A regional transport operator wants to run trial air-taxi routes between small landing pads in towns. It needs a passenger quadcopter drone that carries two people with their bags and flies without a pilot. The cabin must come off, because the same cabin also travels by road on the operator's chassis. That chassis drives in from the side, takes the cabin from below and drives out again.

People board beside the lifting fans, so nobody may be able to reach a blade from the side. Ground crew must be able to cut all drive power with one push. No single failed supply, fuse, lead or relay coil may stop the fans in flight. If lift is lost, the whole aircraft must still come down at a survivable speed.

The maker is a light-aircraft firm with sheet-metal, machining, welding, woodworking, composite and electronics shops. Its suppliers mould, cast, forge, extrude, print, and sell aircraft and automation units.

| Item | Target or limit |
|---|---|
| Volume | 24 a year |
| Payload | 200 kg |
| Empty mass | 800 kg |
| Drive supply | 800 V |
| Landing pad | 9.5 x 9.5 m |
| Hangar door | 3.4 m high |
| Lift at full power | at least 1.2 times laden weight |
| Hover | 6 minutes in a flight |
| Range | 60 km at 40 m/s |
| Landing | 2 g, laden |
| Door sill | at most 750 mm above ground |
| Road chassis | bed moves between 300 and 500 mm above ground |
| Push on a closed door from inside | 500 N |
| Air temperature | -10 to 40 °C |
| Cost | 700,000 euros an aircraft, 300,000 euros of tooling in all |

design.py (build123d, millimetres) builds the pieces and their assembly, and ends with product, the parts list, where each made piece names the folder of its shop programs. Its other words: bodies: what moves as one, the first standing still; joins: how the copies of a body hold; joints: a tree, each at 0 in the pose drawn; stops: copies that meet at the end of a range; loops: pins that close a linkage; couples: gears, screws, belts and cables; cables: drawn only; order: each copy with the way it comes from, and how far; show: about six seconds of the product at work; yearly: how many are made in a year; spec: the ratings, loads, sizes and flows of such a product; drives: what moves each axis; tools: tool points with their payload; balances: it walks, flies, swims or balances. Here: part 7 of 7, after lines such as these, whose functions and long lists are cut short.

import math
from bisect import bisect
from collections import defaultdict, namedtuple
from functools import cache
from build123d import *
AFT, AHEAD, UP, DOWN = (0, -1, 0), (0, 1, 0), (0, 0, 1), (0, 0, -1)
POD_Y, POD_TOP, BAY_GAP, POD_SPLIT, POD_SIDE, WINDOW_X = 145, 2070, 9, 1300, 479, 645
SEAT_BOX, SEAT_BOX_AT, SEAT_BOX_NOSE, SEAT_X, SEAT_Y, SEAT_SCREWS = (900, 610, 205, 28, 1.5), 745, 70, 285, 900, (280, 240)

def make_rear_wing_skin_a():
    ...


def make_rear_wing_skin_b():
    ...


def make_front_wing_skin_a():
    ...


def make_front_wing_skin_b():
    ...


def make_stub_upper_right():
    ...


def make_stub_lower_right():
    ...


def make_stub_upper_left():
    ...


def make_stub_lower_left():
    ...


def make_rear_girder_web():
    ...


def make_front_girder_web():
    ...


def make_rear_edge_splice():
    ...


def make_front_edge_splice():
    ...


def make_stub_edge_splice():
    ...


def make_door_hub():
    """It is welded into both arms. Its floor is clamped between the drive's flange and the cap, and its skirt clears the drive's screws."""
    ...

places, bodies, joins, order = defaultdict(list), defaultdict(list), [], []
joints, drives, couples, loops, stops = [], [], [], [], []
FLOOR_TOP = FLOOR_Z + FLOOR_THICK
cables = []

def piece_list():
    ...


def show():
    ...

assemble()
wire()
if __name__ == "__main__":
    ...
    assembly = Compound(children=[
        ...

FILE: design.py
        *[at * piece for piece in [make_stub_edge_splice()] for at in places["Stub edge splice"]],  # Stub edge splice
        *[at * piece for piece in [make_rear_edge_splice()] for at in places["Rear edge splice"]],  # Rear edge splice
        *[at * piece for piece in [make_front_edge_splice()] for at in places["Front edge splice"]],  # Front edge splice
        *[at * piece for piece in [make_stub_lower_right()] for at in places["Stub lower right"]],  # Stub lower right
        *[at * piece for piece in [make_stub_upper_right()] for at in places["Stub upper right"]],  # Stub upper right
        *[at * piece for piece in [make_rear_wing_skin_a()] for at in places["Rear wing skin a"]],  # Rear wing skin a
        *[at * piece for piece in [make_rear_wing_skin_b()] for at in places["Rear wing skin b"]],  # Rear wing skin b
        *[at * piece for piece in [make_stub_lower_left()] for at in places["Stub lower left"]],  # Stub lower left
        *[at * piece for piece in [make_stub_upper_left()] for at in places["Stub upper left"]],  # Stub upper left
        *[at * piece for piece in [make_front_wing_skin_a()] for at in places["Front wing skin a"]],  # Front wing skin a
        *[at * piece for piece in [make_front_wing_skin_b()] for at in places["Front wing skin b"]],  # Front wing skin b
        *[at * piece for piece in [make_rear_girder_web()] for at in places["Rear girder web"]],  # Rear girder web
        *[at * piece for piece in [make_front_girder_web()] for at in places["Front girder web"]],  # Front girder web
        *[at * piece for piece in [make_door_hub()] for at in places["Door hub"]],  # Door hub
    ])

product = {
    "name": "Passenger drone",
    "yearly": 24,
    "pieces": piece_list(),
    "bodies": dict(bodies),
    "joins": joins,
    "joints": joints,
    "stops": stops,
    "loops": loops,
    "couples": couples,
    "drives": drives,
    "tools": [{"on": "Pod floor-1", "at": [0, POD_Y + SEAT_Y - 200, round(FLOOR_TOP + SEAT_BOX[2] + 350)], "payload_kg": 200}],
    "balances": True,
    # 800 V: four packs (25 A each in hover, 70 A at most, 2 x 16 mm2) and the turbogenerator (250 A, 2 x 50 mm2) feed two switch boxes, tied by an orange lead
    #   along the spine (125 A, 2 x 16 mm2). Each box feeds a converter and four inverters (42 A in hover, 75 A at most, 2 x 10 mm2).
    #   Each inverter has a motor lead (75 A at most, 3 x 6 mm2) and a resolver and thermistor lead, which run through the torque tube, round the duct and down
    #   a strut, and it takes CAN and coolant from its neighbour; the last one feeds the cooler's pump. The rail floats, and each box watches it for leaks.
    # 28 V: a converter at each end (90 A) has a fused output with CAN for each tilt actuator (8 A; its encoder head plugs into it), jack (30 A),
    #   flap, rudder and hook servo (2 A), pair of hook locks with their switches (1 A), light (1 A), the turbine's controller, the fuel pump, the backup battery's charge,
    #   the second stop board (1 A), the docking camera and the pod's plug (doors, displays, screens: 15 A). A CAN lead along the spine ties the two converters.
    #   Every actuator holds its own driver and encoder, and releases its own spring-applied brake.
    # Flight computers: from the front converter and from the backup battery (1 A, either alone), on the CAN bus; one each serves the satellite receiver,
    #   the nose camera and the altimeter. The backup battery also feeds the parachute's igniter, and passes the bus on to it.
    #   They arm the fans only while the encoders of doors and hooks read shut and the hooks' locks read home, and land only on four downlocks.
    # Stop: the backup battery feeds one stop board and the front converter the other. Each holds the contactors of both switch boxes (0.5 A each) through
    #   its two relays and leads of its own, and either is enough, so one dead battery, fuse, lead or coil doesn't stop the fans; the boxes report both inputs.
    #   The button on the nose opens all four relays, which takes 800 V and 28 V off all drives.
    "cables": cables,
    "order": order,
    "show": show(),
    # Loads, at 1162 kg with its passengers and 40 kg of fuel: a duct's full thrust, a landing at 2 g, and a passenger at full thrust
    "spec": {"grams": 800000, "volts": 800,
             "loads": [*({"on": f"Fan axle-{k + 1}", "newtons": 3800, "way": list(UP)} for k in range(4)), *({"on": f"Foot-{k + 1}", "newtons": 5700, "way": list(UP)} for k in range(4)),
                       *({"on": f"Seat-{k + 1}", "newtons": 1350, "way": list(DOWN)} for k in range(2))]},
}
